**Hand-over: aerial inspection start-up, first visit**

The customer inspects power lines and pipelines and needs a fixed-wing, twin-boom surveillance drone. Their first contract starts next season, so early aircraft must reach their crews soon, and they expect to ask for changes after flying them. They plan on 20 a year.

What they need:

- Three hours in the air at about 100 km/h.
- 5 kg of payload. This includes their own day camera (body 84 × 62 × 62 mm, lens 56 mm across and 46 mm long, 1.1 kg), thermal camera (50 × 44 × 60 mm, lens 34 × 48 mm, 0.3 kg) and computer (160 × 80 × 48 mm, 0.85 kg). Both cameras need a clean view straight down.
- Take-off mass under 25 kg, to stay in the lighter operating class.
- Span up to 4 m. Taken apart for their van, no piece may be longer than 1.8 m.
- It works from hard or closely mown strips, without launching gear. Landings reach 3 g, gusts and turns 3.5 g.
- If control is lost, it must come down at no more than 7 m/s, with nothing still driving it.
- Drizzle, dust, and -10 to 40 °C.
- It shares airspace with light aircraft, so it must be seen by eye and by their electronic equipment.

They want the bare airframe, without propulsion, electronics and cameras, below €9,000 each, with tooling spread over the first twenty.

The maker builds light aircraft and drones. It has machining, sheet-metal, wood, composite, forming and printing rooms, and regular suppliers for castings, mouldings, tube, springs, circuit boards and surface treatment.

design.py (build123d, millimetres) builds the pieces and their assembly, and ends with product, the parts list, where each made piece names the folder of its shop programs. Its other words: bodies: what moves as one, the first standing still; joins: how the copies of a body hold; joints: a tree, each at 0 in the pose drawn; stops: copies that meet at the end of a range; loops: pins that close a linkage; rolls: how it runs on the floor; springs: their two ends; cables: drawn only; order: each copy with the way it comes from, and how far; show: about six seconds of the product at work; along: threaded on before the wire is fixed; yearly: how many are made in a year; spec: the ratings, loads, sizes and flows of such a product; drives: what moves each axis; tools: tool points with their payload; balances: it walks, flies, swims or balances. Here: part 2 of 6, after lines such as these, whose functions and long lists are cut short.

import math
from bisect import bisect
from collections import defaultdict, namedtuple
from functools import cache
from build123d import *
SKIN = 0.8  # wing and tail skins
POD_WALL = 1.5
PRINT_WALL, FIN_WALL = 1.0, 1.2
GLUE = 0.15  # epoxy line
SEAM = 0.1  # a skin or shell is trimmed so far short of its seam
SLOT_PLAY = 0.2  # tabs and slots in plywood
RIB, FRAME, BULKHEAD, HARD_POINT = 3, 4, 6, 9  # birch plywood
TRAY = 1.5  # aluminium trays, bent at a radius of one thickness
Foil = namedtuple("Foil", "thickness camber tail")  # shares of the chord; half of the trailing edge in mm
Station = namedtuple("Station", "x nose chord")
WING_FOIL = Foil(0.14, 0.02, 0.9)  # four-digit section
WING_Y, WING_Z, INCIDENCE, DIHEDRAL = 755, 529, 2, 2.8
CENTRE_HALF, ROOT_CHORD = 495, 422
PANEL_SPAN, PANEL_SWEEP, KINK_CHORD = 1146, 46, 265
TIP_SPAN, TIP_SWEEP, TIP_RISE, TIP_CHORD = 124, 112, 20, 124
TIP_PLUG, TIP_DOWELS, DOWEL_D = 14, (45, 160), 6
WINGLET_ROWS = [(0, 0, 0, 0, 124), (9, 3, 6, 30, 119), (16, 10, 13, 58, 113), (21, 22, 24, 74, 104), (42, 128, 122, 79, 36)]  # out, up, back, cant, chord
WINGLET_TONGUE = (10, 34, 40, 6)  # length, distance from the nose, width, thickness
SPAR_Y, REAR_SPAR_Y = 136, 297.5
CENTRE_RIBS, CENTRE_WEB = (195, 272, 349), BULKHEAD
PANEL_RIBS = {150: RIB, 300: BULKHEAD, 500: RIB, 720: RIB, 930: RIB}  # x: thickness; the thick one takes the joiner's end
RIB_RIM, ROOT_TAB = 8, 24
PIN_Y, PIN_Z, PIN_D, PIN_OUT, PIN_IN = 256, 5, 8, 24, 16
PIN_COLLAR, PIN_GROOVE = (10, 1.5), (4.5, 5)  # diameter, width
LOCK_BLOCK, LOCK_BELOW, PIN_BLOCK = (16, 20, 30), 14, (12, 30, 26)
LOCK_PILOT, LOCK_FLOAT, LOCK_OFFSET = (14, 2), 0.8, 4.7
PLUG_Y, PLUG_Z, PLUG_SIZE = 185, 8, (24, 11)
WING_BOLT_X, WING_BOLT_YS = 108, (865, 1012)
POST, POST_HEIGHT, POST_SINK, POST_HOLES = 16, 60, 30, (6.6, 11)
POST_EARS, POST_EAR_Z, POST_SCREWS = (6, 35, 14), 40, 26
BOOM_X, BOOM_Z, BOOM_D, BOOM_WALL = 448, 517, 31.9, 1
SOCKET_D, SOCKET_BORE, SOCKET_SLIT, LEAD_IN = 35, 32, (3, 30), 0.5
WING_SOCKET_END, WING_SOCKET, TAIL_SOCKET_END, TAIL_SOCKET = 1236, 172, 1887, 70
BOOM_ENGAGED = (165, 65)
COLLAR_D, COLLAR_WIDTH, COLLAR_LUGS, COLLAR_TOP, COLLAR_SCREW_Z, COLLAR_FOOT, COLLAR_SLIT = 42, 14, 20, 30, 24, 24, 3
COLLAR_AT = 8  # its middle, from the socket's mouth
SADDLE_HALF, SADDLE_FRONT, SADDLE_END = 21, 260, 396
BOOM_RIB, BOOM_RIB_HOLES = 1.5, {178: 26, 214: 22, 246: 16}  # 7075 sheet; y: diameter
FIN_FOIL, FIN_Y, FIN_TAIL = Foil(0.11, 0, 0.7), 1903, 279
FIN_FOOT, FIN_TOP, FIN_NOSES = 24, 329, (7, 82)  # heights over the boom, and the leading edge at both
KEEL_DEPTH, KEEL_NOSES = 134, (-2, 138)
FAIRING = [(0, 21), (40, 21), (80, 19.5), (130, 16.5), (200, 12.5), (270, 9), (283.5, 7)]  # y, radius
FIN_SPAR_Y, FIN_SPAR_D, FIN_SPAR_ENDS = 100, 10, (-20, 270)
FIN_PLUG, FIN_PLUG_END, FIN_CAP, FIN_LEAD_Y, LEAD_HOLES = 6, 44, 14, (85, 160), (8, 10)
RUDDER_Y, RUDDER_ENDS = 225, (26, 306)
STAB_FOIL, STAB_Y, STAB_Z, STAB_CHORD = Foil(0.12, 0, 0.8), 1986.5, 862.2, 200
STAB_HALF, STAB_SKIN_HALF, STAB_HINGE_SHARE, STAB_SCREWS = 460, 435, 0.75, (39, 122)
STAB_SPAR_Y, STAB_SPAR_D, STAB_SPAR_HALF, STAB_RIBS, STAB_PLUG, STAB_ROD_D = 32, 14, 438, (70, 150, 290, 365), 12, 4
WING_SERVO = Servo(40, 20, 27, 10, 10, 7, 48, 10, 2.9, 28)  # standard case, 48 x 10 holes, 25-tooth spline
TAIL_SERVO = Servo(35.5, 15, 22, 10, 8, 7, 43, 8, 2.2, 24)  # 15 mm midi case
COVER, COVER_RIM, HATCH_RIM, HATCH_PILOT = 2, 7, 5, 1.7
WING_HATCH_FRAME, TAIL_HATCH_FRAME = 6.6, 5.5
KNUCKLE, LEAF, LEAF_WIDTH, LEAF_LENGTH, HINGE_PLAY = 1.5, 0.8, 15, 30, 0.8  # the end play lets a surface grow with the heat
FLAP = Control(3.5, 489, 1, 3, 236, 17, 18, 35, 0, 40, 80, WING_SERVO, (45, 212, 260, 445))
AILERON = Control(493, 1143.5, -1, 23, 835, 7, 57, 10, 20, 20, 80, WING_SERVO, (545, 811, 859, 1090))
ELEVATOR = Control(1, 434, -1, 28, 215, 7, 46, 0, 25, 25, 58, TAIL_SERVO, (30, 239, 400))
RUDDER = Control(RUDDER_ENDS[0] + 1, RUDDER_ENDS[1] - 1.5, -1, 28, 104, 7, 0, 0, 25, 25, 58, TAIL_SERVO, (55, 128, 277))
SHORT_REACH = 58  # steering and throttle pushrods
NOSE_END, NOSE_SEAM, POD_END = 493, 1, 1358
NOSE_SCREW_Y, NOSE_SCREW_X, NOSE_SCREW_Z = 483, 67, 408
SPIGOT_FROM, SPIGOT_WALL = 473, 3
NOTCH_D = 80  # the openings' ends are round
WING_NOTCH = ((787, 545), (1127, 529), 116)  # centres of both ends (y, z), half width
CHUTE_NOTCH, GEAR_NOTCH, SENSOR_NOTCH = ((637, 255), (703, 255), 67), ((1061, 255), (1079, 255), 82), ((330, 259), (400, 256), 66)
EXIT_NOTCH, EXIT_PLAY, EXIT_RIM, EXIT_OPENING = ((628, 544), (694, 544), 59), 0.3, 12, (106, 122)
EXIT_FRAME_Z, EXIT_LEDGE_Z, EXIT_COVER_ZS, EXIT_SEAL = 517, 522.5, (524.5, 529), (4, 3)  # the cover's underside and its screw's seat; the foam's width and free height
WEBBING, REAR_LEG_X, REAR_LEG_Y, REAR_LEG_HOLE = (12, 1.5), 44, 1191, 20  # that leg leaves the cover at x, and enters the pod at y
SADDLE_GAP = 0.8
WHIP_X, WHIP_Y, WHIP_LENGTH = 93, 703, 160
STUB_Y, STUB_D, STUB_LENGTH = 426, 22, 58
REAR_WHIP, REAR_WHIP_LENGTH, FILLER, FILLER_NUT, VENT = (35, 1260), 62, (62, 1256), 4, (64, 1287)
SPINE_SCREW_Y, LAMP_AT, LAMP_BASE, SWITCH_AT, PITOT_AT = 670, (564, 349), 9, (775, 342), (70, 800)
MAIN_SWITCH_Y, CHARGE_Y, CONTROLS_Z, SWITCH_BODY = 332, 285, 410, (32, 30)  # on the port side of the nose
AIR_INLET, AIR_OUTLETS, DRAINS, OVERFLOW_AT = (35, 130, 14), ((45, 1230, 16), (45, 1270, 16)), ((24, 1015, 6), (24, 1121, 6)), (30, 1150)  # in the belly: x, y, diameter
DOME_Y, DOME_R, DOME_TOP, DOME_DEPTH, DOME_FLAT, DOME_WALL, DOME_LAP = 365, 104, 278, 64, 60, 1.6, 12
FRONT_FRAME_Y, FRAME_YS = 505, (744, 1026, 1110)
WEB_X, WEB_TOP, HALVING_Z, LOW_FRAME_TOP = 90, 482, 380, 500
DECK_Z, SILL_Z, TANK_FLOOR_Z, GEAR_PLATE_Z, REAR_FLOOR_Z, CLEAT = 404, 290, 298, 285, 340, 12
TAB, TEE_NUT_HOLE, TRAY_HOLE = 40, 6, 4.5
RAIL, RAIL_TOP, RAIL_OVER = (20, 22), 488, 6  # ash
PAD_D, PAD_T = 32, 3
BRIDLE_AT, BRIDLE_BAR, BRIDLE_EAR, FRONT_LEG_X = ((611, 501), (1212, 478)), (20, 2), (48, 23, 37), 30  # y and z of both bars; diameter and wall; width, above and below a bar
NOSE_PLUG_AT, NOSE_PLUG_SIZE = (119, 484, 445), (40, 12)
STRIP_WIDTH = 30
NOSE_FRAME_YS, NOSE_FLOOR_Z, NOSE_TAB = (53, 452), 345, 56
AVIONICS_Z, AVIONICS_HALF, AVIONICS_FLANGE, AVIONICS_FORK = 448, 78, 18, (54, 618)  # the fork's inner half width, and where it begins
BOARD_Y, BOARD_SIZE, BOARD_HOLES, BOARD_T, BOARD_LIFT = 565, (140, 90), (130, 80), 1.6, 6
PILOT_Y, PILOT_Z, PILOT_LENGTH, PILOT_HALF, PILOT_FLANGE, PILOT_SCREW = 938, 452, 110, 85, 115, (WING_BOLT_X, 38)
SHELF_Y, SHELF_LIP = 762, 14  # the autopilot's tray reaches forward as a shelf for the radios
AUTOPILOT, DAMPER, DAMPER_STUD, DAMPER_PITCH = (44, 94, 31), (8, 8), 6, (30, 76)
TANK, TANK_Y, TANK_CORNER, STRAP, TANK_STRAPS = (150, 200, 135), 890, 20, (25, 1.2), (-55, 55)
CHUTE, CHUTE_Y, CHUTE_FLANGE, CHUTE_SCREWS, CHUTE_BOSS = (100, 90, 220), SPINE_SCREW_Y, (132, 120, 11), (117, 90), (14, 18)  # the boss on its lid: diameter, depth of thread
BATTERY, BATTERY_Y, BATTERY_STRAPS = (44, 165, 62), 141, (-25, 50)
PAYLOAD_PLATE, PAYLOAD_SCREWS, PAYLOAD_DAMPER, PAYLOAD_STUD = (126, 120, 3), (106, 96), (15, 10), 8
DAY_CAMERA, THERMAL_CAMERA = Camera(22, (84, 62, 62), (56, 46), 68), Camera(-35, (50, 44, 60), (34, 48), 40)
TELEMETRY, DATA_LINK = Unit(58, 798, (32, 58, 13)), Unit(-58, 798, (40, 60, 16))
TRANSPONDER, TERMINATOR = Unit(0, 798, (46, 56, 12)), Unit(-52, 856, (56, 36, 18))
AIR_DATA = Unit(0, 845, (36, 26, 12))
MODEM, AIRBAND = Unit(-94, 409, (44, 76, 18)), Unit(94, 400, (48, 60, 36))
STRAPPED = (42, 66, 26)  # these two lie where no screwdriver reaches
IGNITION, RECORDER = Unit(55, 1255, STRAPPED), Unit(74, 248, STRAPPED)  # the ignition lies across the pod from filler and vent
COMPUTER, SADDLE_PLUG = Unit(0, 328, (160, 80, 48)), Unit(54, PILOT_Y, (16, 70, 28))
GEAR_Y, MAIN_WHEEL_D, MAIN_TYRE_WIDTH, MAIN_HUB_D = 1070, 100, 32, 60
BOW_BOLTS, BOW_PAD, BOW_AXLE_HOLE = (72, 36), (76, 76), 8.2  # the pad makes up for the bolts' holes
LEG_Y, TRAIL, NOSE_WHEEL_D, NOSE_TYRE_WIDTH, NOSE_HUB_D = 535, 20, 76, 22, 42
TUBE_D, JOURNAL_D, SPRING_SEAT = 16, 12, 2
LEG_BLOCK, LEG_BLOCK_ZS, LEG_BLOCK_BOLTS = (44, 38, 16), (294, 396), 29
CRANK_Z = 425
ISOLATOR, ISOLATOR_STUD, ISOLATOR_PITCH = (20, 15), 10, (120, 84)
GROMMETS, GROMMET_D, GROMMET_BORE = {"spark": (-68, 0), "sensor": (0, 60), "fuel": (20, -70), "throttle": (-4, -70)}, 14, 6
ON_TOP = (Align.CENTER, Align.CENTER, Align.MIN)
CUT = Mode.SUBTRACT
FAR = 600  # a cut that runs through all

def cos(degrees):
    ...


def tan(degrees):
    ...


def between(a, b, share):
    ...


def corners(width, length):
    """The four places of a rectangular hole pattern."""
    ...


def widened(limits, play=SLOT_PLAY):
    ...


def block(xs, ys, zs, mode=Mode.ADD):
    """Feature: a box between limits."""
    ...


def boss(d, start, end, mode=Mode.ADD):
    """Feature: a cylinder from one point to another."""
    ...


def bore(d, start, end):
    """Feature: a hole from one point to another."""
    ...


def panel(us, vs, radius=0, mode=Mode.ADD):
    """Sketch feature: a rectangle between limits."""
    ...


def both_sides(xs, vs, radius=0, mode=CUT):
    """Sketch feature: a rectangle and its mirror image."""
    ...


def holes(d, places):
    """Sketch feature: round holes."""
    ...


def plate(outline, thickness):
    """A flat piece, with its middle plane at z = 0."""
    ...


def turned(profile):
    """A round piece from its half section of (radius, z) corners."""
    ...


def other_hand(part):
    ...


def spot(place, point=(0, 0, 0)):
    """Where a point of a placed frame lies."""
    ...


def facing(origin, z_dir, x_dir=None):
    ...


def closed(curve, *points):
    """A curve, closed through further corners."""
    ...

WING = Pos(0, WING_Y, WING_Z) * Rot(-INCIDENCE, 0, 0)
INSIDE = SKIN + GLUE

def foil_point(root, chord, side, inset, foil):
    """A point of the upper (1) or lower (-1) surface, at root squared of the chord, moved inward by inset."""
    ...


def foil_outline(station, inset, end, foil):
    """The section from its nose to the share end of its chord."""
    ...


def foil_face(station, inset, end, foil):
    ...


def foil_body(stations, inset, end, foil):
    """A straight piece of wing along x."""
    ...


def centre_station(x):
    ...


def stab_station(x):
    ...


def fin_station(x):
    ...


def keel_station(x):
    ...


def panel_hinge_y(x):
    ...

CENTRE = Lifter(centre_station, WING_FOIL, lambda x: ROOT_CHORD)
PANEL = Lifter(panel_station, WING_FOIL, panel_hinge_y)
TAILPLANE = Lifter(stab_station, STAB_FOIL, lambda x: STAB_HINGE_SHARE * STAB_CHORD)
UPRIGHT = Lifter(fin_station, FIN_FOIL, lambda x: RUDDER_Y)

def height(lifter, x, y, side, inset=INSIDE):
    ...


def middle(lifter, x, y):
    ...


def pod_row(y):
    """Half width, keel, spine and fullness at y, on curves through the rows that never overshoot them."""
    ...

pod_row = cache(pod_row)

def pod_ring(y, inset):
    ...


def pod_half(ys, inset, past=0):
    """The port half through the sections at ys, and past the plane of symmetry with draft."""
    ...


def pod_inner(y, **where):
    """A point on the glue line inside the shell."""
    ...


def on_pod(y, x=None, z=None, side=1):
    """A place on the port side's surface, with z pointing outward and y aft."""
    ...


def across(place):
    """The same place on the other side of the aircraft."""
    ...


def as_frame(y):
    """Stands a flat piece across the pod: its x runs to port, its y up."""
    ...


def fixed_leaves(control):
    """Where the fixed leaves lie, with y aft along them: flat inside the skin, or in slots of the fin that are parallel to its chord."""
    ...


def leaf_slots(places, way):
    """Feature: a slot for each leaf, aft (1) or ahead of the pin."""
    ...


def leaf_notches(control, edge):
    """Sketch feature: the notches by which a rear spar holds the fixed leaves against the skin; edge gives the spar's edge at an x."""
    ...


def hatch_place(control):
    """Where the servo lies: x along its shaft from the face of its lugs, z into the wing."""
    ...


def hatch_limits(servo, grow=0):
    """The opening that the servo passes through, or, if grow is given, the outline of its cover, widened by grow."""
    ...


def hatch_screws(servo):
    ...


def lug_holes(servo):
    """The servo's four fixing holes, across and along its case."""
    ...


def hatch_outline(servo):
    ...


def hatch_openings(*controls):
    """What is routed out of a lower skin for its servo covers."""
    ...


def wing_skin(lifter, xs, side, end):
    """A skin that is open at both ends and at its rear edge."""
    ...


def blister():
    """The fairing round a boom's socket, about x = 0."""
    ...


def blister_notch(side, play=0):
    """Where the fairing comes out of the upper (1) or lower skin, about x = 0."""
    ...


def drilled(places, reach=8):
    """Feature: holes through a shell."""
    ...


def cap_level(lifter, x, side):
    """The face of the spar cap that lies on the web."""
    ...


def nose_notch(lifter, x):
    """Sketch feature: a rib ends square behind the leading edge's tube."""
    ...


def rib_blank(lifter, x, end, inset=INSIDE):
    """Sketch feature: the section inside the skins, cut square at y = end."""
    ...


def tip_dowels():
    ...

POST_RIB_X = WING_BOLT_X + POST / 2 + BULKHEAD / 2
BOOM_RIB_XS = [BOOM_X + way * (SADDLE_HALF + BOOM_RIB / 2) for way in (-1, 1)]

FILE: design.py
CENTRE_SPAR_HALF, REAR_SPAR_HALF = CENTRE_HALF - FRAME, BOOM_RIB_XS[0] - BOOM_RIB / 2 - SEAM


def centre_web(y, half, zs, ribs=()):
    """Sketch feature: a spar's web, with a halving slot for each rib."""
    panel((-half, half), zs)
    for x, thick in ((POST_RIB_X, BULKHEAD), *((x, RIB) for x in CENTRE_RIBS), *ribs):
        both_sides(widened((x - thick / 2, x + thick / 2)), (middle(CENTRE, 0, y), 100))


def make_centre_spar_web():
    with BuildSketch() as outline:
        centre_web(SPAR_Y, CENTRE_SPAR_HALF, [cap_level(CENTRE, 0, side) for side in (-1, 1)], [(x, BOOM_RIB) for x in BOOM_RIB_XS])
        holes(28, [(x, middle(CENTRE, 0, SPAR_Y)) for x in range(-76, 77, 38)])  # there is no shear between the posts
    return plate(outline.sketch, CENTRE_WEB)


def make_centre_rear_spar():
    with BuildSketch() as outline:
        centre_web(REAR_SPAR_Y, REAR_SPAR_HALF, [height(CENTRE, 0, REAR_SPAR_Y + RIB / 2, side, SKIN + GLUE / 2) for side in (-1, 1)])
    return plate(outline.sketch, RIB)


def root_face(z):
    """The panel's x at the outer face of its upright root rib."""
    return FRAME / cos(DIHEDRAL) + z * tan(DIHEDRAL)


@cache
def make_panel_spar_web():
    end = PANEL_SPAN - BULKHEAD
    low, high = (cap_level(PANEL, FRAME, side) for side in (-1, 1))
    with BuildSketch() as outline:
        Polygon((root_face(low), low), (end, cap_level(PANEL, end, -1)), (end, cap_level(PANEL, end, 1)), (root_face(high), high), align=None)
        with Locations(Rot(0, 0, -DIHEDRAL) * Pos(FRAME + SLOT_PLAY, PLUG_Z)):
            Rectangle(2 * FRAME, ROOT_TAB)
        for x, thick in PANEL_RIBS.items():
            panel((x - (thick + SLOT_PLAY) / 2, x + (thick + SLOT_PLAY) / 2), (middle(PANEL, x, SPAR_Y), 100), mode=CUT)
        holes(18, [(x, middle(PANEL, x, SPAR_Y)) for x in (560, 610, 660, 775, 825, 875, 985, 1035, 1085)])
    return plate(outline.sketch, RIB)


PANEL_WALL_SWEEP = math.degrees(math.atan2(panel_hinge_y(PANEL_SPAN) - panel_hinge_y(0), PANEL_SPAN))


@cache
def make_panel_rear_spar():
    edge = lambda x, side: (x / cos(PANEL_WALL_SWEEP), height(PANEL, x, panel_hinge_y(x), side))
    with BuildSketch() as outline:
        Polygon(edge(0.3, -1), edge(PANEL_SPAN - 0.3, -1), edge(PANEL_SPAN - 0.3, 1), edge(1.5, 1), align=None)
        for control in (FLAP, AILERON):
            leaf_notches(control, lambda x: edge(x, -control.deep))
    return plate(outline.sketch, RIB)


@cache
def make_pin_block():
    with BuildSketch() as outline:
        RectangleRounded(*PIN_BLOCK[1:], 4)
        holes(PIN_D + 0.2, [(0, 0)])
    return plate(outline.sketch, PIN_BLOCK[0])


LOCK_AT = FRAME + LOCK_BLOCK[0] / 2  # the lock screw, inboard of the joint
PIN_RUNS = PIN_D - 0.05


@cache
def make_incidence_pin():
    """Its collar seats on the root rib; the lock screw passes through its groove, however the pin is turned."""
    r, (collar, seat), (neck, width) = PIN_RUNS / 2, PIN_COLLAR, PIN_GROOVE
    groove = [(r, LOCK_AT - width / 2), (neck / 2, LOCK_AT - width / 2), (neck / 2, LOCK_AT + width / 2), (r, LOCK_AT + width / 2)]
    return turned([(0, -PIN_IN), (r - 0.4, -PIN_IN), (r, 0.4 - PIN_IN), (r, 0), (collar / 2, 0), (collar / 2, seat), (r, seat), *groove,
                   (r, PIN_OUT - 4), (r - 1.5, PIN_OUT), (0, PIN_OUT)])


@cache
def make_lock_block():
    """Its pilot locates it in the end rib. The slot holds the pin's height, and so the incidence, and is free toward the joiner."""
    length, width, high = LOCK_BLOCK
    with BuildPart() as piece:
        with BuildSketch(Plane.XY.offset(-LOCK_BELOW)):
            Rectangle(length, width)
        extrude(amount=high)
        boss(LOCK_PILOT[0], (0, 0, 0), (length / 2 + LOCK_PILOT[1], 0, 0))
        with BuildSketch(Plane.YZ):
            SlotCenterToCenter(LOCK_FLOAT, PIN_D)
        extrude(amount=length, both=True, mode=CUT)
        bore(4.5, (0, LOCK_OFFSET, -LOCK_BELOW), (0, LOCK_OFFSET, 0))
        bore(4, (0, LOCK_OFFSET, 0), (0, LOCK_OFFSET, high))
    return piece.part


def post_outline():
    """A post with its ears, in y and z."""
    with BuildSketch() as outline:
        panel((-POST / 2, POST / 2), (0, POST_HEIGHT))
        with Locations((0, POST_EAR_Z)):
            RectangleRounded(*POST_EARS[1:], 3)
        fillet([v for v in outline.vertices() if abs(abs(v.X) - POST / 2) < 0.01 and 0 < v.Y < POST_HEIGHT], 5.5)
    return outline.sketch


@cache
def make_wing_post():
    """The wing's bolt passes down it; its ears are screwed and bonded to the post rib."""
    with BuildPart() as piece:
        extrude(Plane.YZ * post_outline(), POST / 2, both=True)
        for way in (1, -1):
            block((-POST, POST / 2 - POST_EARS[0]), (way * POST / 2, way * FAR), (0, POST_HEIGHT), CUT)
            bore(4, *((x, way * POST_SCREWS / 2, POST_EAR_Z) for x in (0, POST)))
        with Locations((0, 0, POST_HEIGHT)):
            CounterBoreHole(POST_HOLES[0] / 2, POST_HOLES[1] / 2, POST_SINK)
    return piece.part


# ---------------------------------------------------------------- tips
TIP_FOIL = WING_FOIL._replace(thickness=0.11, tail=0.7)
WINGLET = Pos(PANEL_SPAN + TIP_SPAN, PANEL_SWEEP + TIP_SWEEP, TIP_RISE)


def tip_section(share, inset, end, ridge=False):
    """A section of the raked tip, from the kink (0) to the winglet (1), or the ridge of the roof over its hollow."""
    foil = Foil(*(between(a, b, share) for a, b in zip(WING_FOIL, TIP_FOIL)))
    station = Station(0, PANEL_SWEEP + TIP_SWEEP * share, between(KINK_CHORD, TIP_CHORD, share))
    if ridge:
        station, foil = Station(0, station.nose + 3, station.chord - 3), foil._replace(thickness=0.008, tail=0.2)
    return Pos(PANEL_SPAN + TIP_SPAN * share, 0, TIP_RISE * share) * (Plane.YZ * foil_outline(station, inset, end, foil))


def winglet_tongue(play, mode):
    """Feature: the winglet's tongue, or its pocket."""
    length, start, width, thick = WINGLET_TONGUE
    block((-length - 2 * play, 1), (start - width / 2 - play, start + width / 2 + play), (2 - thick / 2 - play, 2 + thick / 2 + play), mode)


@cache
def make_port_wing_tip():
    with BuildPart() as piece:
        add(Solid.make_loft([tip_section(share, 0, 1) for share in (0, 1)], ruled=True))
        room = [tip_section(share, PRINT_WALL + 0.15, 0.93) for share in (0.012, 0.8)]
        add(Solid.make_loft([*room, tip_section(0.88, 0, 0.9, ridge=True)], ruled=True), mode=CUT)
        for y, z in tip_dowels():
            boss(DOWEL_D + 5, (PANEL_SPAN + 0.5, y, z), (PANEL_SPAN + TIP_PLUG + 2, y, z))
            bore(DOWEL_D + 0.2, (PANEL_SPAN, y, z), (PANEL_SPAN + TIP_PLUG + 0.5, y, z))
        add(WINGLET * tongue_pocket(), mode=CUT)
    return piece.part


def tongue_pocket():
    with BuildPart() as pocket:
        winglet_tongue(GLUE, Mode.ADD)
    return pocket.part


def make_starboard_wing_tip():
    return other_hand(make_port_wing_tip())


@cache
def make_port_winglet():
    sections = [Pos(out, 0, up) * Rot(0, -cant, 0) * (Plane.YZ * foil_outline(Station(0, back, chord), 0, 1, TIP_FOIL)) for out, up, back, cant, chord in WINGLET_ROWS]
    with BuildPart() as piece:
        add(Solid.make_loft(sections[:-1]))
        add(Solid.make_loft(sections[-2:], ruled=True))
        winglet_tongue(0, Mode.ADD)
    return piece.part


def make_starboard_winglet():
    return other_hand(make_port_winglet())


# ================================================================ booms and tail
BOOM_FRONT, BOOM_REAR = WING_SOCKET_END - BOOM_ENGAGED[0], TAIL_SOCKET_END + BOOM_ENGAGED[1]
SOCKET_IN_WING = WING.inverse() * Pos(0, WING_SOCKET_END, BOOM_Z)


@cache
def make_boom_saddle():
    """Holds the socket between two boom ribs, and comes out of both skins as its fairing."""
    with BuildPart() as outside:
        add(foil_body([centre_station(x) for x in (-2 * SADDLE_HALF, 2 * SADDLE_HALF)], 0, 1, WING_FOIL))
        add(blister())
    with BuildPart() as piece:
        with BuildSketch(Plane.YZ):
            rib_blank(CENTRE, 0, SADDLE_END)
        extrude(amount=SADDLE_HALF, both=True)
        for side in (1, -1):
            extrude(blister_notch(side), 50, dir=(0, 0, side))
        add(outside.part, mode=Mode.INTERSECT)
        block((-FAR, FAR), (SADDLE_FRONT, ROOT_CHORD), (-100, 100), Mode.INTERSECT)
        bore(SOCKET_D + 2 * GLUE, spot(SOCKET_IN_WING), spot(SOCKET_IN_WING, (0, -WING_SOCKET - 0.3, 0)))
        bore(16, spot(SOCKET_IN_WING), spot(SOCKET_IN_WING, (0, -2 * WING_SOCKET, 0)))
    return piece.part


def boom_socket(length):
    """A bored tube with its mouth at y = 0, slit for the collar."""
    with BuildPart() as piece:
        with BuildSketch(Plane.XZ):
            Circle(SOCKET_D / 2)
            Circle(SOCKET_BORE / 2, mode=CUT)
        extrude(amount=length)
        chamfer(piece.faces().sort_by(Axis.Y)[-1].inner_wires()[0].edges(), LEAD_IN)
        with BuildSketch():
            SlotCenterToCenter(2 * SOCKET_SLIT[1], SOCKET_SLIT[0], rotation=90)
        extrude(amount=SOCKET_D, mode=CUT)
        bore(4.3, (0, -COLLAR_AT, 0), (0, -COLLAR_AT, -SOCKET_D))
    return piece.part


@cache
def make_wing_socket():
    return boom_socket(WING_SOCKET)


@cache
def make_tail_socket():
    return boom_socket(TAIL_SOCKET)


COLLAR_BORE = SOCKET_D + 0.05


def collar_outline():
    with BuildSketch() as outline:
        Circle(COLLAR_D / 2)
        panel((-COLLAR_LUGS / 2, COLLAR_LUGS / 2), (0, COLLAR_TOP), 2)
        panel((-6, 6), (-COLLAR_FOOT, 0), 1)
        fillet([v for v in outline.vertices() if abs(Vector(v).length - COLLAR_D / 2) < 0.01 and abs(v.Y) > 1], 3.2)
    return outline.sketch


@cache
def make_boom_collar():
    """A slit clamp: one screw draws it shut, and one passes through socket and boom."""
    with BuildPart() as piece:
        extrude(collar_outline(), COLLAR_WIDTH / 2, both=True)
        Hole(COLLAR_BORE / 2)
        block((-COLLAR_SLIT / 2, COLLAR_SLIT / 2), (0, COLLAR_TOP), (-COLLAR_WIDTH, COLLAR_WIDTH), CUT)
        bore(4.5, (0, COLLAR_SCREW_Z, 0), (COLLAR_D, COLLAR_SCREW_Z, 0))
        bore(4, (0, COLLAR_SCREW_Z, 0), (-COLLAR_D, COLLAR_SCREW_Z, 0))
        bore(4, (0, 0, 0), (0, -COLLAR_FOOT, 0))
    return piece.part


def fairing(inset):
    rows = [(y - (2 * inset if y > 280 else 0), r - inset) for y, r in FAIRING]
    return Solid.make_loft([Wire.make_circle(r, Plane((0, y, 0), (1, 0, 0), (0, 1, 0))) for y, r in rows])


def teardrop(d, y):
    """Sketch feature: a circle with a pointed roof, for a hole that lies level on the printer."""
    with Locations((y, 0)):
        Circle(d / 2)
        Rectangle(d / 2, d / 2, rotation=-45, align=Align.MIN)


@cache
def make_fin_root():
    """The boom's fairing with the fin that hangs below it; x is up. The spar's sleeve stands on a pitched bulkhead."""
    socket_end, deck = TAIL_SOCKET_END + TAIL_SOCKET - FIN_Y, FIN_FOOT - 1.5
    with BuildPart() as room:
        add(foil_body([keel_station(1.5 - KEEL_DEPTH), keel_station(-4)], PRINT_WALL + 0.1, 0.94, FIN_FOIL))
        add(foil_body([fin_station(3), fin_station(deck)], PRINT_WALL, 0.93, FIN_FOIL))
        add(fairing(PRINT_WALL + 0.2))
        boss(2 * FAIRING[0][1] - 1, (0, -5, 0), (0, socket_end, 0), CUT)
        block((-KEEL_DEPTH / 2 - PRINT_WALL, -KEEL_DEPTH / 2), (0, FAR), (-50, 50), CUT)
        with BuildSketch(Plane.YZ.offset(FIN_SPAR_ENDS[0] - 2)):
            sleeve, eaves = FIN_SPAR_D / 2 + GLUE + PRINT_WALL, FAIRING[0][1]
            ridge = FIN_SPAR_Y - sleeve
            Polygon((ridge, 0), (ridge - eaves, eaves), (ridge - eaves + 1.4, eaves), (ridge - sleeve + 1.4, sleeve), (FIN_SPAR_Y, sleeve), (FIN_SPAR_Y, 0), align=None)
            mirror(about=Plane.XZ)
            teardrop(2 * sleeve, FIN_SPAR_Y)
        extrude(amount=FAR, mode=CUT)
    with BuildPart() as piece:
        add(foil_body([keel_station(-KEEL_DEPTH), keel_station(-3)], 0, 1, FIN_FOIL))
        add(foil_body([fin_station(2), fin_station(FIN_FOOT)], 0, 1, FIN_FOIL))
        add(fairing(0))
        with BuildSketch(Plane.YZ.offset(deck)):
            rib_blank(UPRIGHT, FIN_FOOT + FIN_PLUG, FIN_PLUG_END, FIN_WALL + 0.2)
        extrude(amount=FIN_FOOT + FIN_PLUG - deck)
        add(room.part, mode=CUT)
        bore(SOCKET_D + 2 * GLUE, (0, -1, 0), (0, socket_end, 0))
        bore(12, (15, FIN_LEAD_Y[0], 0), (FIN_FOOT + FIN_PLUG, FIN_LEAD_Y[0], 0))
        with BuildSketch(Plane.YZ.offset(FIN_SPAR_ENDS[0])):
            teardrop(FIN_SPAR_D + 2 * GLUE, FIN_SPAR_Y)
        extrude(amount=FIN_FOOT - FIN_SPAR_ENDS[0], mode=CUT)
    return piece.part


FIN_SCREWS = [STAB_Y + y - FIN_Y for y in STAB_SCREWS]


@cache
def make_starboard_fin():
    """A printed shell, open below, with a sleeve for its spar, a slotted boss for each hinge and a hatch in its inner face."""
    outer = foil_body([fin_station(FIN_FOOT), fin_station(FIN_TOP)], 0, 1, FIN_FOIL)
    hatch = Plane(hatch_place(RUDDER) * Pos(0, 0, -TAIL_SERVO.width / 2))
    with BuildPart() as room:
        add(foil_body([fin_station(FIN_FOOT - 1), fin_station(FIN_TOP - 2.6)], FIN_WALL, 0.9, FIN_FOIL))
        for y in FIN_SCREWS:
            block((FIN_TOP - FIN_CAP, FAR), (y - 6, y + 6), (-50, 50), CUT)
        block((0, FAR), (RUDDER_Y - 2, FAR), (-50, 50), CUT)
        block((0, FAR), (FIN_SPAR_Y - FIN_WALL / 2, FIN_SPAR_Y + FIN_WALL / 2), (-50, 50), CUT)
        boss(FIN_SPAR_D + 2 * (GLUE + FIN_WALL), (0, FIN_SPAR_Y, 0), (FAR, FIN_SPAR_Y, 0), CUT)
        with BuildSketch(hatch.offset(-4)):
            panel(*hatch_limits(TAIL_SERVO, 10), 13)
        extrude(amount=4 + TAIL_HATCH_FRAME, taper=45, mode=CUT)
        for leaf in fixed_leaves(RUDDER):
            with BuildSketch(Plane(leaf).offset(-2)):
                Trapezoid(LEAF_LENGTH + 2 * LEAF_WIDTH + 12, LEAF_WIDTH + 3, 45, rotation=180, align=(Align.CENTER, Align.MIN))
            extrude(amount=8, mode=CUT)
    with BuildPart() as piece:
        add(outer)
        block((0, RUDDER_ENDS[1]), (RUDDER_Y, FAR), (-50, 50), CUT)
        add(room.part, mode=CUT)
        bore(FIN_SPAR_D + 2 * GLUE, (0, FIN_SPAR_Y, 0), (FIN_SPAR_ENDS[1] + 2, FIN_SPAR_Y, 0))
        for way in (1, -1):
            block((FIN_FOOT, FIN_FOOT + 36), (FIN_SPAR_Y - 1, FIN_SPAR_Y + 1), (way * 6.6, way * 12.6), CUT)
        with BuildSketch(hatch):
            panel(*hatch_limits(TAIL_SERVO, 0.4), 5)
        extrude(amount=-5, mode=CUT)
        with BuildSketch(hatch):
            panel(*hatch_limits(TAIL_SERVO), 8)
            with Locations(*hatch_screws(TAIL_SERVO)):
                Circle(HATCH_PILOT / 2)
        extrude(amount=TAIL_HATCH_FRAME + 2.5, mode=CUT)
        for y in FIN_SCREWS:
            bore(5, (FIN_TOP, y, 0), (FIN_TOP - 11, y, 0))
        bore(LEAD_HOLES[0], (FIN_TOP, FIN_LEAD_Y[1], 0), (FIN_TOP - FIN_CAP, FIN_LEAD_Y[1], 0))
        leaf_slots(fixed_leaves(RUDDER), -1)
    return piece.part


def make_port_fin():
    return other_hand(make_starboard_fin())


STAB_WALL = STAB_HINGE_SHARE * STAB_CHORD
STAB_SEAT = 4  # the screws' heads, over the chord
STAB_LEAD_Y = FIN_Y + FIN_LEAD_Y[1] - STAB_Y


@cache
def make_upper_stabiliser_skin():
    return wing_skin(TAILPLANE, (-STAB_SKIN_HALF, STAB_SKIN_HALF), 1, STAB_HINGE_SHARE)


def stabiliser_openings():
    port = hatch_openings(ELEVATOR)
    return Sketch([*port.faces(), *(face.mirror(Plane.YZ) for face in port.faces())])


def make_lower_stabiliser_skin():
    with BuildPart() as piece:
        add(wing_skin(TAILPLANE, (-STAB_SKIN_HALF, STAB_SKIN_HALF), -1, STAB_HINGE_SHARE))
        extrude(stabiliser_openings(), 50, both=True, mode=CUT)
    return piece.part


@cache
def make_stabiliser_rib():
    with BuildSketch() as outline:
        rib_blank(TAILPLANE, 0, STAB_WALL - RIB)
        nose_notch(TAILPLANE, 0)
        holes(STAB_SPAR_D + 2 * GLUE, [(STAB_SPAR_Y, 0)])
        with Locations((STAB_LEAD_Y, 0)):
            SlotOverall(50, 10, mode=CUT)
    return plate(outline.sketch, RIB)


def make_stabiliser_rear_spar():
    with BuildSketch() as outline:
        top = height(TAILPLANE, 0, STAB_WALL, 1, SKIN)
        Rectangle(2 * STAB_SKIN_HALF, 2 * top)
        for way in (1, -1):
            leaf_notches(ELEVATOR, lambda x: (way * x, top))
    return plate(outline.sketch, RIB)


@cache
def make_port_stabiliser_hatch_frame():
    seat = hatch_place(ELEVATOR) * Pos(0, 0, -TAIL_SERVO.width / 2)
    with BuildPart() as piece:
        extrude(hatch_outline(TAIL_SERVO), TAIL_HATCH_FRAME)
        add(seat.inverse() * foil_body([stab_station(0), stab_station(STAB_HALF)], INSIDE, 0.9, STAB_FOIL), mode=Mode.INTERSECT)
    return piece.part


def make_starboard_stabiliser_hatch_frame():
    return other_hand(make_port_stabiliser_hatch_frame())


@cache
def make_port_stabiliser_tip():
    """Closes the skins, and stands on the fin."""
    foot = BOOM_Z + FIN_TOP - STAB_Z
    inboard = STAB_SKIN_HALF - STAB_PLUG
    with BuildPart() as piece:
        add(foil_body([stab_station(STAB_SKIN_HALF), stab_station(STAB_HALF)], 0, 1, STAB_FOIL))
        with BuildSketch(Plane.YZ.offset(inboard)):
            rib_blank(TAILPLANE, 0, STAB_WALL - RIB - GLUE)
        extrude(amount=STAB_PLUG + 1)
        with BuildSketch(Plane((BOOM_X, 0, foot), (0, 1, 0), (0, 0, 1))):
            add(foil_face(Station(0, 0.5, FIN_Y + FIN_TAIL - STAB_Y - 0.5), 0, 1, FIN_FOIL))
        extrude(amount=-foot)
        bore(STAB_SPAR_D + 2 * GLUE, (inboard, STAB_SPAR_Y, 0), (STAB_SPAR_HALF + 2, STAB_SPAR_Y, 0))
        for y in STAB_SCREWS:
            bore(4.4, (BOOM_X, y, foot), (BOOM_X, y, 20))
            bore(7.6, (BOOM_X, y, STAB_SEAT), (BOOM_X, y, 20))
        with BuildSketch(Plane.YZ.offset(inboard)):
            rib_blank(TAILPLANE, 0, STAB_WALL - RIB - 2, INSIDE + PRINT_WALL)
            panel((STAB_SPAR_Y - 9, STAB_SCREWS[0] + 6), (-20, 20), mode=CUT)
            panel((STAB_SCREWS[1] - 6, STAB_SCREWS[1] + 6), (-20, 20), mode=CUT)
        extrude(amount=STAB_HALF - inboard - 1.5, mode=CUT)
        bore(LEAD_HOLES[1], (BOOM_X, STAB_LEAD_Y, foot), (BOOM_X, STAB_LEAD_Y, 0))
    return piece.part


def make_starboard_stabiliser_tip():
    return other_hand(make_port_stabiliser_tip())


# ================================================================ pod
NOSE_TIP = (0.6, 1.3)
NOSE_SECTIONS = (2.3, 5, 9, 15, 23, 34, 50, 72, 100, 135, 175, 220, 265, 310, 350, 385, 415, 445, 470, NOSE_END - NOSE_SEAM)
POD_SECTIONS = (NOSE_END, 511, 540, *range(580, 1330, 49), 1340, POD_END)
FRAME_OUTLINE = POD_WALL + GLUE + 0.05
FIREWALL_Y = POD_END - BULKHEAD
NOSE_SCREWS = [on_pod(NOSE_SCREW_Y, x=NOSE_SCREW_X), on_pod(NOSE_SCREW_Y, z=NOSE_SCREW_Z), on_pod(NOSE_SCREW_Y, x=NOSE_SCREW_X, side=-1)]

WHIP, STUB, LAMP = on_pod(WHIP_Y, x=WHIP_X), on_pod(STUB_Y, x=0), on_pod(LAMP_AT[0], z=LAMP_AT[1])
REAR_LEG_SEAT, AFT_WHIP = on_pod(REAR_LEG_Y, x=0), on_pod(REAR_WHIP[1], x=REAR_WHIP[0])
# These four are on the starboard side, and are placed as its mirror image
FILLER_SEAT, VENT_SEAT = (on_pod(y, x=x) for x, y in (FILLER, VENT))
SWITCH_SEAT, PITOT_SEAT = on_pod(SWITCH_AT[0], z=SWITCH_AT[1]), on_pod(PITOT_AT[1], x=PITOT_AT[0], side=-1)
MAIN_SWITCH, CHARGE_SOCKET, OVERFLOW = on_pod(MAIN_SWITCH_Y, z=CONTROLS_Z), on_pod(CHARGE_Y, z=CONTROLS_Z), on_pod(OVERFLOW_AT[1], x=OVERFLOW_AT[0], side=-1)


def belly_holes(*rows):
    return [(on_pod(y, x=x, side=-1), d) for x, y, d in rows]


def pod_holes(hand):
    """Drilled holes of the port (1) or starboard shell, as they lie on the port side."""
    leg = facing((0, LEG_Y, pod_row(LEG_Y)[1]), (0, 0, -1))
    own = [(AFT_WHIP, 8.2), (OVERFLOW, 6.2)] if hand > 0 else [(FILLER_SEAT, 20.5), (VENT_SEAT, 6.2), (SWITCH_SEAT, 6.2), (PITOT_SEAT, 8.2)]
    return [(WHIP, 8.2), (LAMP, 8), (REAR_LEG_SEAT, REAR_LEG_HOLE), (leg, TUBE_D + 3), *belly_holes(*DRAINS, *AIR_OUTLETS), *own]


def nose_holes(hand):
    """The air that comes in under the nose cools the computer, and leaves through the fuel and ignition bay."""
    own = [(MAIN_SWITCH, 22.5), (CHARGE_SOCKET, 20.5)] if hand > 0 else []
    return [(STUB, 8.2), *((place, 4.4) for place in NOSE_SCREWS), *belly_holes(AIR_INLET), *own]


def notch(start, end, half_width):
    """Feature: an opening across the seam, with round ends."""
    with BuildSketch(Plane.YZ.offset(-1)) as outline:
        SlotCenterPoint((Vector(start) + Vector(end)) / 2, end, NOTCH_D)
    extrude(outline.sketch, half_width + 1, mode=CUT)


def saddle_line():
    """The cut under the wing, as (y, z) from ahead of its nose to 90% of its chord."""
    points = [foil_point(k / 20, ROOT_CHORD, -1, -SADDLE_GAP, WING_FOIL) for k in range(20)]
    return [tuple(spot(WING, (0, p.X, p.Y)))[1:] for p in points]


def pod_shell(hand):
    line = saddle_line()
    with BuildPart() as piece:
        add(pod_half(POD_SECTIONS, 0))
        add(pod_half((NOSE_END - 3, *POD_SECTIONS[1:-1], POD_END + 3), POD_WALL, past=4), mode=CUT)
        for opening in (WING_NOTCH, EXIT_NOTCH, CHUTE_NOTCH, GEAR_NOTCH):
            notch(*opening)
        with BuildSketch(Plane.YZ):
            add(Face(closed(Edge.make_spline(line, parameters=list(range(len(line)))), (line[-1][0], FAR), (line[0][0], FAR))))
        extrude(amount=200, dir=(1, 0, 0), mode=CUT)
        drilled(pod_holes(hand))
        split(bisect_by=Plane.YZ.offset(SEAM))
    return piece.part


def make_port_pod_shell():
    return pod_shell(1)


def make_starboard_pod_shell():
    return other_hand(pod_shell(-1))


def nose_shell(hand):
    with BuildPart() as piece:
        add(pod_half((*NOSE_TIP, *NOSE_SECTIONS), 0))
        add(pod_half((*NOSE_SECTIONS[:-1], NOSE_END + 3), POD_WALL, past=4), mode=CUT)
        notch(*SENSOR_NOTCH)
        drilled(nose_holes(hand))
        split(bisect_by=Plane.YZ.offset(SEAM))
    return piece.part


def make_port_nose_shell():
    return nose_shell(1)


def make_starboard_nose_shell():
    return other_hand(nose_shell(-1))


SPIGOT_INSERT = POD_WALL + GLUE + 0.25  # its face, under the surface


def make_nose_spigot():
    """Bonded in the pod's mouth."""
    ys = (SPIGOT_FROM, NOSE_END - 4, FRONT_FRAME_Y)
    with BuildPart() as piece:
        add(Solid.make_loft([pod_ring(y, FRAME_OUTLINE) for y in ys]))
        add(Solid.make_loft([pod_ring(y, FRAME_OUTLINE + SPIGOT_WALL) for y in (ys[0] - 1, ys[1], ys[2] + 1)]), mode=CUT)
        for place in (*NOSE_SCREWS, *map(across, NOSE_SCREWS)):
            add(place * Pos(0, 0, -SPIGOT_INSERT - 10) * Solid.make_cone(5.5, 8, 9))
            bore(5, spot(place), spot(place, (0, 0, -14)))
    return piece.part


# ---------------------------------------------------------------- the parachute's exit
EXIT_Y = (EXIT_NOTCH[0][0] + EXIT_NOTCH[1][0]) / 2
EXIT_YS = (2 * EXIT_Y - FRAME_YS[0], FRAME_YS[0])  # the ends of its frame
EXIT_END = EXIT_Y + EXIT_OPENING[1] / 2
REAR_LEG_RAMP = [(EXIT_END, EXIT_COVER_ZS[0]), (EXIT_END + 9, EXIT_COVER_ZS[1] + 1.5)]  # where the webbing comes out from under the cover


def spine_body(inset):
    """The pod round the exit, inset under its surface."""
    return Solid.make_loft([pod_ring(EXIT_Y + dy, inset) for dy in range(-100, 101, 50)])


def exit_room(floor, play=0):
    """What the notch in both shells leaves free above a floor; its ends widen upward."""
    _, end, half_width = EXIT_NOTCH
    with BuildPart() as room:
        with BuildSketch(Plane.YZ):
            SlotCenterPoint((EXIT_Y, end[1]), end, NOTCH_D - 2 * play)
        extrude(amount=half_width - play, both=True)
        split(bisect_by=Plane.XY.offset(floor))
    return room.part


def make_parachute_cover():
    """Flush with the pod, whose seam runs on over it. It is screwed to the canister's lid only, and leaves with it."""
    (under, seat), (foot, top) = EXIT_COVER_ZS, (Vector(point) + Vector(-2.5, 0) for point in REAR_LEG_RAMP)
    with BuildPart() as piece:
        add(exit_room(under, EXIT_PLAY))
        add(spine_body(0), mode=Mode.INTERSECT)
        block((-0.25, 0.25), EXIT_YS, (seat, FAR), CUT)
        bore(10, (0, SPINE_SCREW_Y, seat), (0, SPINE_SCREW_Y, FAR))
        bore(5, (0, SPINE_SCREW_Y, under), (0, SPINE_SCREW_Y, seat))
        with BuildSketch(Plane.YZ.offset(REAR_LEG_X)):
            Polygon(foot, (EXIT_YS[1], foot.Y), (EXIT_YS[1], top.Y), top, align=None)
        extrude(amount=WEBBING[0] / 2 + 1, both=True, mode=CUT)
    return piece.part


def make_parachute_cover_frame():
    """Bonded under both shells; its ledge carries the cover's seal."""
    half = EXIT_NOTCH[2] + EXIT_RIM
    with BuildPart() as piece:
        with BuildSketch(Plane.XY.offset(EXIT_FRAME_Z)):
            panel((-half, half), EXIT_YS, 8)
            with Locations((0, EXIT_Y)):
                RectangleRounded(*EXIT_OPENING, 3, mode=CUT)
        extrude(amount=20)
        add(spine_body(FRAME_OUTLINE), mode=Mode.INTERSECT)
        add(exit_room(EXIT_LEDGE_Z), mode=CUT)
    return piece.part


def make_cover_seal():
    """Foam tape on the ledge, at its free height."""
    width, high = EXIT_SEAL
    with BuildPart() as piece:
        with BuildSketch():
            for grow, mode in ((width, Mode.ADD), (0, CUT)):
                RectangleRounded(*(size + 2 * grow for size in EXIT_OPENING), 3 + grow, mode=mode)
        extrude(amount=high)
    return piece.part


# ---------------------------------------------------------------- frames, webs and decks
def frame_blank(y):
    """Sketch feature: the pod's inner section at y."""
    face = Face(as_frame(y).inverse() * pod_ring(y, FRAME_OUTLINE))
    add(face if face.normal_at().Z > 0 else -face)


WEB_XS = (WEB_X - FRAME / 2, WEB_X + FRAME / 2)
WEB_TABS = ((335, 335 + TAB), (400, 400 + TAB))
RAIL_XS, RAIL_ZS = (WING_BOLT_X - RAIL[0] / 2, WING_BOLT_X + RAIL[0] / 2), (RAIL_TOP - RAIL[1], RAIL_TOP)
AVIONICS_SCREWS = [(way * 55, AVIONICS_Z - 11) for way in (1, -1)]
LEG_BOLTS = [(way * LEG_BLOCK_BOLTS / 2, z + LEG_BLOCK[2] / 2) for z in LEG_BLOCK_ZS for way in (1, -1)]


def nose_plug_holes():
    """Sketch feature: the seats of the two connectors that mate as the nose slides on."""
    (x, _, z), (high, width) = NOSE_PLUG_AT, NOSE_PLUG_SIZE
    both_sides(widened((x - width / 2, x + width / 2)), widened((z - high / 2, z + high / 2)))


def make_front_frame():
    with BuildSketch() as outline:
        frame_blank(FRONT_FRAME_Y)
        panel((-AVIONICS_HALF - 4, AVIONICS_HALF + 4), (AVIONICS_Z - 3, 510), 3, CUT)
        both_sides((36, 78), (310, 392), 12)
        both_sides((103, 122), (325, 410), 9)
        nose_plug_holes()
        for tab in WEB_TABS:
            both_sides(widened(WEB_XS, 2 * SLOT_PLAY), widened(tab))
        holes(4.4, LEG_BOLTS)
        holes(TEE_NUT_HOLE, AVIONICS_SCREWS)
    return plate(outline.sketch, BULKHEAD)


def cross_frame(y, opening):
    """Sketch feature: a frame that drops over both webs."""
    frame_blank(y + FRAME)
    both_sides(widened(WEB_XS), (0, HALVING_Z))
    both_sides((103, 122), (330, 445), 9)
    panel((-70, 70), opening, 14, CUT)


def bridle_ear(y, z):
    """Sketch feature: the plywood round the end of a bridle bar."""
    width, above, below = BRIDLE_EAR
    panel((y - width / 2, y + width / 2), (z - below, z + above), 14)
    holes(BRIDLE_BAR[0] + SLOT_PLAY, [(y, z)])


@cache
def make_bridle_doubler():
    with BuildSketch() as outline:
        bridle_ear(0, 0)
    return plate(outline.sketch, BULKHEAD)


@cache
def make_bridle_bar():
    """A tube through both webs and their doublers, which takes the bridle's pull from aft to upright in the webs' planes."""
    d, wall = BRIDLE_BAR
    with BuildPart() as piece:
        Cylinder(d / 2, 2 * WEB_XS[1])
        Hole(d / 2 - wall)
    return piece.part


def make_wing_frame():
    """Takes the front of both rails, and both prongs of the avionics tray."""
    with BuildSketch() as outline:
        cross_frame(FRAME_YS[0], (AVIONICS_Z + 12, 508))
        panel((-70, 70), (308, 340), 14, CUT)
        both_sides(widened((AVIONICS_FORK[0], AVIONICS_HALF), 1), (AVIONICS_Z - 0.1, AVIONICS_Z + 3))
        both_sides(widened(RAIL_XS), widened(RAIL_ZS))
    return plate(outline.sketch, FRAME)


def make_gear_frame():
    with BuildSketch() as outline:
        cross_frame(FRAME_YS[1], (320, 478))
        panel((-200, 200), (LOW_FRAME_TOP, FAR), mode=CUT)
        both_sides(widened(RAIL_XS), widened(RAIL_ZS))
    return plate(outline.sketch, FRAME)


def make_rear_frame():
    with BuildSketch() as outline:
        cross_frame(FRAME_YS[2], (355, 478))
        panel((-200, 200), (LOW_FRAME_TOP, FAR), mode=CUT)
    return plate(outline.sketch, FRAME)


def make_firewall():
    with BuildSketch() as outline:
        frame_blank(POD_END)
        both_sides(widened(WEB_XS, 2 * SLOT_PLAY), widened((370, 370 + 2 * TAB)))
        holes(7, [(x, CRANK_Z + z) for x, z in corners(*ISOLATOR_PITCH)])
        holes(GROMMET_D, [(x, CRANK_Z + z) for x, z in GROMMETS.values()])
    return plate(outline.sketch, BULKHEAD)


Deck = namedtuple("Deck", "ys z thickness tabs")
CHUTE_DECK = Deck((FRONT_FRAME_Y + BULKHEAD, FRAME_YS[0]), DECK_Z, FRAME, (560, 690))
CHUTE_SILL = Deck((CHUTE_Y - CHUTE_FLANGE[1] / 2 - 14, FRAME_YS[0]), SILL_Z, BULKHEAD, (622, 704))
TANK_FLOOR = Deck((FRAME_YS[0] + FRAME, FRAME_YS[1]), TANK_FLOOR_Z, FRAME, (854, 922, 990))
GEAR_PLATE = Deck((FRAME_YS[1] + FRAME, FRAME_YS[2]), GEAR_PLATE_Z, HARD_POINT, (GEAR_Y,))
REAR_FLOOR = Deck((FRAME_YS[2] + FRAME, FIREWALL_Y), REAR_FLOOR_Z, FRAME, (1160, 1280))


@cache
def make_pod_web():
    front = FRONT_FRAME_Y + BULKHEAD
    ys = [between(front, FIREWALL_Y, k / 24) for k in range(25)]
    belly = Edge.make_spline([(y, pod_inner(y, x=WEB_XS[1], side=-1).Z + 0.1) for y in ys])
    with BuildSketch() as outline:
        add(Face(closed(belly, (FIREWALL_Y, WEB_TOP), (front, WEB_TOP))))
        for tab in WEB_TABS:
            panel((FRONT_FRAME_Y, front), tab)
        panel((FIREWALL_Y, POD_END), (370, 370 + 2 * TAB))
        for y, z in BRIDLE_AT:
            bridle_ear(y, z)
        for y in FRAME_YS:
            panel(widened((y, y + FRAME)), (HALVING_Z, FAR), mode=CUT)
        for deck in (CHUTE_DECK, CHUTE_SILL, TANK_FLOOR, GEAR_PLATE, REAR_FLOOR):
            low = 0 if deck is GEAR_PLATE else deck.z - SLOT_PLAY
            for y in deck.tabs:
                panel(widened((y - TAB / 2, y + TAB / 2)), (low, deck.z + deck.thickness), mode=CUT)
        for ys, zs in (((535, 625), (308, 385)), ((645, 722), (308, 385)), ((535, 583), (425, 464)), ((645, 722), (425, 464)), ((770, 878), (322, 460)),
                       ((898, 1004), (322, 460)), ((1048, 1092), (335, 460)), ((1136, 1184), (364, 460)), ((1242, 1325), (364, 460))):
            panel(ys, zs, 15, CUT)
        for y, half, z in ((PITOT_AT[1], 22, 294), (OVERFLOW_AT[1], 14, 305)):  # these fittings pass as the shells close
            panel((y - half, y + half), (0, z), 5, CUT)
    return plate(outline.sketch, FRAME)


def deck_blank(deck):
    """Sketch feature: a floor between the webs, with its tabs."""
    panel((-WEB_XS[0], WEB_XS[0]), deck.ys)
    for y in deck.tabs:
        panel((-WEB_XS[1], WEB_XS[1]), (y - TAB / 2, y + TAB / 2))


def servo_seat(place, pilot):
    """Sketch feature: the cut-out and screw holes of a standard servo."""
    with Locations(place * Pos(0, WING_SERVO.output - WING_SERVO.length / 2)):
        Rectangle(WING_SERVO.width + 0.6, WING_SERVO.length + 0.6, mode=CUT)
    holes(pilot, [place * Pos(*hole) for hole in lug_holes(WING_SERVO)])


STEERING_SERVO = Pos(SHORT_REACH, LEG_Y) * Rot(0, 0, 180)
CHUTE_HOLES = [(x, CHUTE_Y + y) for x, y in corners(*CHUTE_SCREWS)]


def make_parachute_deck():
    with BuildSketch() as outline:
        deck_blank(CHUTE_DECK)
        panel((-LEG_BLOCK[0] / 2 - 12, LEG_BLOCK[0] / 2 + 12), (0, CHUTE_DECK.ys[0] + LEG_BLOCK[1] + 20), mode=CUT)
        servo_seat(STEERING_SERVO, 3.2)
        panel((-70, 70), (596, 728), 14, CUT)
        holes(24, [(-62, 550)])
    return plate(outline.sketch, FRAME)


def make_parachute_sill():
    """Frames the opening in the belly; the canister is screwed to it from outside."""
    with BuildSketch() as outline:
        deck_blank(CHUTE_SILL)
        with Locations((0, CHUTE_Y)):
            RectangleRounded(CHUTE[0] + 2, CHUTE[1] + 2, 8, mode=CUT)
        holes(TEE_NUT_HOLE, CHUTE_HOLES)
    return plate(outline.sketch, BULKHEAD)


def strap_slots(half_width, ys, x=0):
    """Sketch feature: slots for straps round something of that half width."""
    with Locations(*((x + way * (half_width + 1.5), y) for y in ys for way in (1, -1))):
        RectangleRounded(4, STRAP[0] + 4, 1.5, mode=CUT)


def make_tank_floor():
    with BuildSketch() as outline:
        deck_blank(TANK_FLOOR)
        strap_slots(TANK[0] / 2, [TANK_Y + y for y in TANK_STRAPS])
        for half, ys in ((PITOT_AT[0] + 6, (758, 808)), (58, (TANK_Y - 30, TANK_Y + 30)), (64, (972, 1014))):
            panel((-half, half), ys, 8, CUT)
    return plate(outline.sketch, FRAME)


CLEAT_LENGTH = 2 * WEB_XS[0] - 1


def make_gear_plate():
    with BuildSketch() as outline:
        deck_blank(GEAR_PLATE)
        holes(8, [(x, GEAR_Y + y) for x, y in corners(*BOW_BOLTS)])
    return plate(outline.sketch, HARD_POINT)


@cache
def make_gear_cleat():
    """Ash, in the corner between the gear plate and a frame."""
    with BuildPart() as piece:
        Box(CLEAT_LENGTH, CLEAT, CLEAT, align=ON_TOP)
    return piece.part


def unit_screws(unit):
    """Two screws on its longer axis hold a small unit, four a large one."""
    width, length, _ = unit.size
    if unit is COMPUTER:
        return [(unit.x + x, unit.y + y) for x, y in corners(width - 16, length - 16)]
    dx, dy = (width / 2 - 8, 0) if width > length else (0, length / 2 - 8)
    return [(unit.x + way * dx, unit.y + way * dy) for way in (1, -1)]


def make_rear_floor():
    with BuildSketch() as outline:
        deck_blank(REAR_FLOOR)
        strap_slots(STRAPPED[0] / 2, [IGNITION.y], IGNITION.x)
        panel((-70, 70), (1132, 1206), 14, CUT)
        panel((-70, 20), (1224, 1330), 14, CUT)
    return plate(outline.sketch, FRAME)


PILOT_SCREWS = [(x, PILOT_Y + y) for x, y in corners(2 * PILOT_SCREW[0], 2 * PILOT_SCREW[1])]


RAIL_YS = (FRAME_YS[0] - RAIL_OVER, FRAME_YS[1] + FRAME + RAIL_OVER)
RAIL_HOLES = [*((y, 6.6, 8, 6) for y in WING_BOLT_YS), *((y, TRAY_HOLE, TEE_NUT_HOLE, 4) for _, y in PILOT_SCREWS[2:])]  # y, bolt hole, seat for the tee nut and its depth


@cache
def make_wing_rail():
    """An ash beam through two frames, from which the pod hangs on the wing's posts."""
    with BuildPart() as piece:
        block((-RAIL[0] / 2, RAIL[0] / 2), RAIL_YS, (0, RAIL[1]))
        for y, d, seat, depth in RAIL_HOLES:
            bore(d, (0, y, 0), (0, y, RAIL[1]))
            bore(seat, (0, y, 0), (0, y, depth))
    return piece.part


def backing_pad(seat):
    """Spreads a knock on a mast over the shell."""
    y = spot(seat).Y
    with BuildPart() as piece:
        boss(PAD_D, (0, 0, -POD_WALL - PAD_T), (0, 0, 0))
        add(seat.inverse() * Solid.make_loft([pod_ring(y + dy, FRAME_OUTLINE) for dy in (-30, 0, 30)]), mode=Mode.INTERSECT)
        Hole(4.3)
    return piece.part


def make_antenna_pad():
    return backing_pad(STUB)


def make_pitot_pad():
    return other_hand(backing_pad(PITOT_SEAT))


SPINE_YS = (FRONT_FRAME_Y + BULKHEAD, EXIT_YS[0])


def seam_strip(ys):
    """Backs the seam between both shells."""
    with BuildSketch() as outline:
        panel((-STRIP_WIDTH / 2, STRIP_WIDTH / 2), ys)
    return plate(outline.sketch, FRAME)


def make_spine_strip():
    return seam_strip((SPINE_YS[0] + 0.1, SPINE_YS[1] - 0.1))


def make_keel_strip():
    return seam_strip(TANK_FLOOR.ys)


NOSE_FLOOR_YS = (NOSE_FRAME_YS[0] + FRAME, NOSE_FRAME_YS[1])
NOSE_FLOOR_ZS = (NOSE_FLOOR_Z, NOSE_FLOOR_Z + FRAME)
PAYLOAD_HOLES, THERMAL_LEAD = [(x, DOME_Y + y) for x, y in corners(*PAYLOAD_SCREWS)], (60, 437)
PAYLOAD_Z = NOSE_FLOOR_Z - PAYLOAD_DAMPER[1]  # the top of the cameras' plate


def make_nose_bulkhead():
    with BuildSketch() as outline:
        frame_blank(NOSE_FRAME_YS[0])
        panel(widened((-NOSE_TAB / 2, NOSE_TAB / 2)), widened(NOSE_FLOOR_ZS), mode=CUT)
        panel((-30, 30), (368, 422), 16, CUT)
    return plate(outline.sketch, FRAME)


def make_nose_frame():
    with BuildSketch() as outline:
        frame_blank(NOSE_FRAME_YS[1])
        panel(widened((-NOSE_TAB / 2, NOSE_TAB / 2)), widened(NOSE_FLOOR_ZS), mode=CUT)
        panel((-104, 104), (NOSE_FLOOR_Z + 14, 505), 24, CUT)
        panel((-90, 90), (300, NOSE_FLOOR_Z - 12), 14, CUT)
        nose_plug_holes()
    return plate(outline.sketch, FRAME)


def make_nose_floor():
    ys = [between(*NOSE_FLOOR_YS, k / 12) for k in range(13)]
    edge = [(pod_inner(y, z=NOSE_FLOOR_Z).X - 0.1, y) for y in ys]
    with BuildSketch() as outline:
        with BuildLine():
            Spline(*edge)
            Line(edge[-1], (-edge[-1][0], ys[-1]))
            Spline(*((-x, y) for x, y in edge[::-1]))
            Line((-edge[0][0], ys[0]), edge[0])
        make_face()
        panel((-NOSE_TAB / 2, NOSE_TAB / 2), (NOSE_FRAME_YS[0], NOSE_FRAME_YS[1] + FRAME))
        strap_slots(BATTERY[0] + 0.5, [BATTERY_Y + y for y in BATTERY_STRAPS])
        strap_slots(STRAPPED[0] / 2, [RECORDER.y], RECORDER.x)
        holes(TEE_NUT_HOLE, PAYLOAD_HOLES)
        holes(3.4, unit_screws(COMPUTER) + unit_screws(AIRBAND) + unit_screws(MODEM))
        panel((-38, 38), (DOME_Y - 66, DOME_Y + 70), 10, CUT)
        panel((-88, 36), (234, 280), 14, CUT)
        holes(16, [THERMAL_LEAD])
    return plate(outline.sketch, FRAME)


def camera_screws(camera):
    return [(way * (camera.size[0] / 2 - 12), camera.y) for way in (1, -1)]


def make_payload_plate():
    """Hangs on four dampers, and comes out through the belly with its cameras."""
    with BuildSketch() as outline:
        RectangleRounded(*PAYLOAD_PLATE[:2], 8)
        holes(4.5, corners(*PAYLOAD_SCREWS))
        holes(4.5, camera_screws(DAY_CAMERA) + camera_screws(THERMAL_CAMERA))
        holes(14, [(0, DAY_CAMERA.y)])
        both_sides((30, 54), (-36, -12), 6)
    return plate(outline.sketch, PAYLOAD_PLATE[2])


def bent_strip(points, plane, width):
    """Feature: a tray's sheet along the corners of its middle line."""
    with BuildSketch(plane) as section:
        with BuildLine():
            FilletPolyline(*points, radius=1.5 * TRAY)
            offset(amount=TRAY / 2, side=Side.BOTH, kind=Kind.INTERSECTION)
        make_face()
        for end, before in ((points[0], points[1]), (points[-1], points[-2])):
            way = (Vector(end) - Vector(before)).normalized()
            with Locations(Vector(end) + way * TRAY):
                Rectangle(2 * TRAY, 2 * TRAY, mode=CUT)
    extrude(section.sketch, width / 2, both=True)


PILOT_UNITS = (TELEMETRY, DATA_LINK, TRANSPONDER, TERMINATOR, AIR_DATA, SADDLE_PLUG)
BOARD_SCREWS = [(x, BOARD_Y + y) for x, y in corners(*BOARD_HOLES)]
DAMPERS = [(x, PILOT_Y + y) for x, y in corners(*DAMPER_PITCH)]
AVIONICS_FRONT, AVIONICS_END = FRONT_FRAME_Y - TRAY, FRAME_YS[0] + FRAME + 4


def avionics_cutouts():
    """Sketch feature: what the laser takes out of the tray's floor."""
    half, start = AVIONICS_FORK
    holes(3.4, BOARD_SCREWS)
    panel((-half, half), (start, FAR * 2), 10, CUT)
    panel((-50, 50), (BOARD_Y - 30, BOARD_Y + 30), 10, CUT)


def make_avionics_tray():
    """Slides in from the front: its prongs pass the parachute and enter the wing frame, and two screws hold its flange."""
    level = AVIONICS_Z + TRAY / 2
    with BuildSketch() as floor:
        panel((-AVIONICS_HALF, AVIONICS_HALF), (AVIONICS_FRONT, AVIONICS_END))
        avionics_cutouts()
    with BuildPart() as piece:
        bent_strip([(AVIONICS_FRONT + TRAY / 2, AVIONICS_Z - AVIONICS_FLANGE), (AVIONICS_FRONT + TRAY / 2, level), (AVIONICS_END, level)], Plane.YZ, 2 * AVIONICS_HALF)
        extrude(floor.sketch, FAR, mode=Mode.INTERSECT)
        for x, z in AVIONICS_SCREWS:
            bore(TRAY_HOLE, (x, AVIONICS_FRONT, z), (x, FRONT_FRAME_Y, z))
    return piece.part


PILOT_YS = (PILOT_Y - PILOT_LENGTH / 2, PILOT_Y + PILOT_LENGTH / 2)
PILOT_HOLES = {3.4: DAMPERS + [hole for unit in PILOT_UNITS for hole in unit_screws(unit)], TRAY_HOLE: PILOT_SCREWS, 44: [(-52, PILOT_Y + y) for y in (-26, 26)]}  # diameter: places


def make_autopilot_tray():
    """A hat section that hangs between the wing rails, over the tank; its floor runs on forward between two lips."""
    half = [(PILOT_HALF, PILOT_Z + TRAY / 2), (PILOT_HALF, RAIL_TOP + TRAY / 2), (PILOT_FLANGE, RAIL_TOP + TRAY / 2)]
    with BuildPart() as piece:
        bent_strip([(-x, z) for x, z in half[::-1]] + half, Plane.XZ.offset(-(SHELF_Y + PILOT_YS[1]) / 2), PILOT_YS[1] - SHELF_Y)
        block((-FAR, FAR), (0, PILOT_YS[0]), (PILOT_Z + SHELF_LIP, FAR), CUT)
        for d, places in PILOT_HOLES.items():
            for x, y in places:
                bore(d, (x, y, PILOT_Z), (x, y, RAIL_TOP + TRAY))
    return piece.part
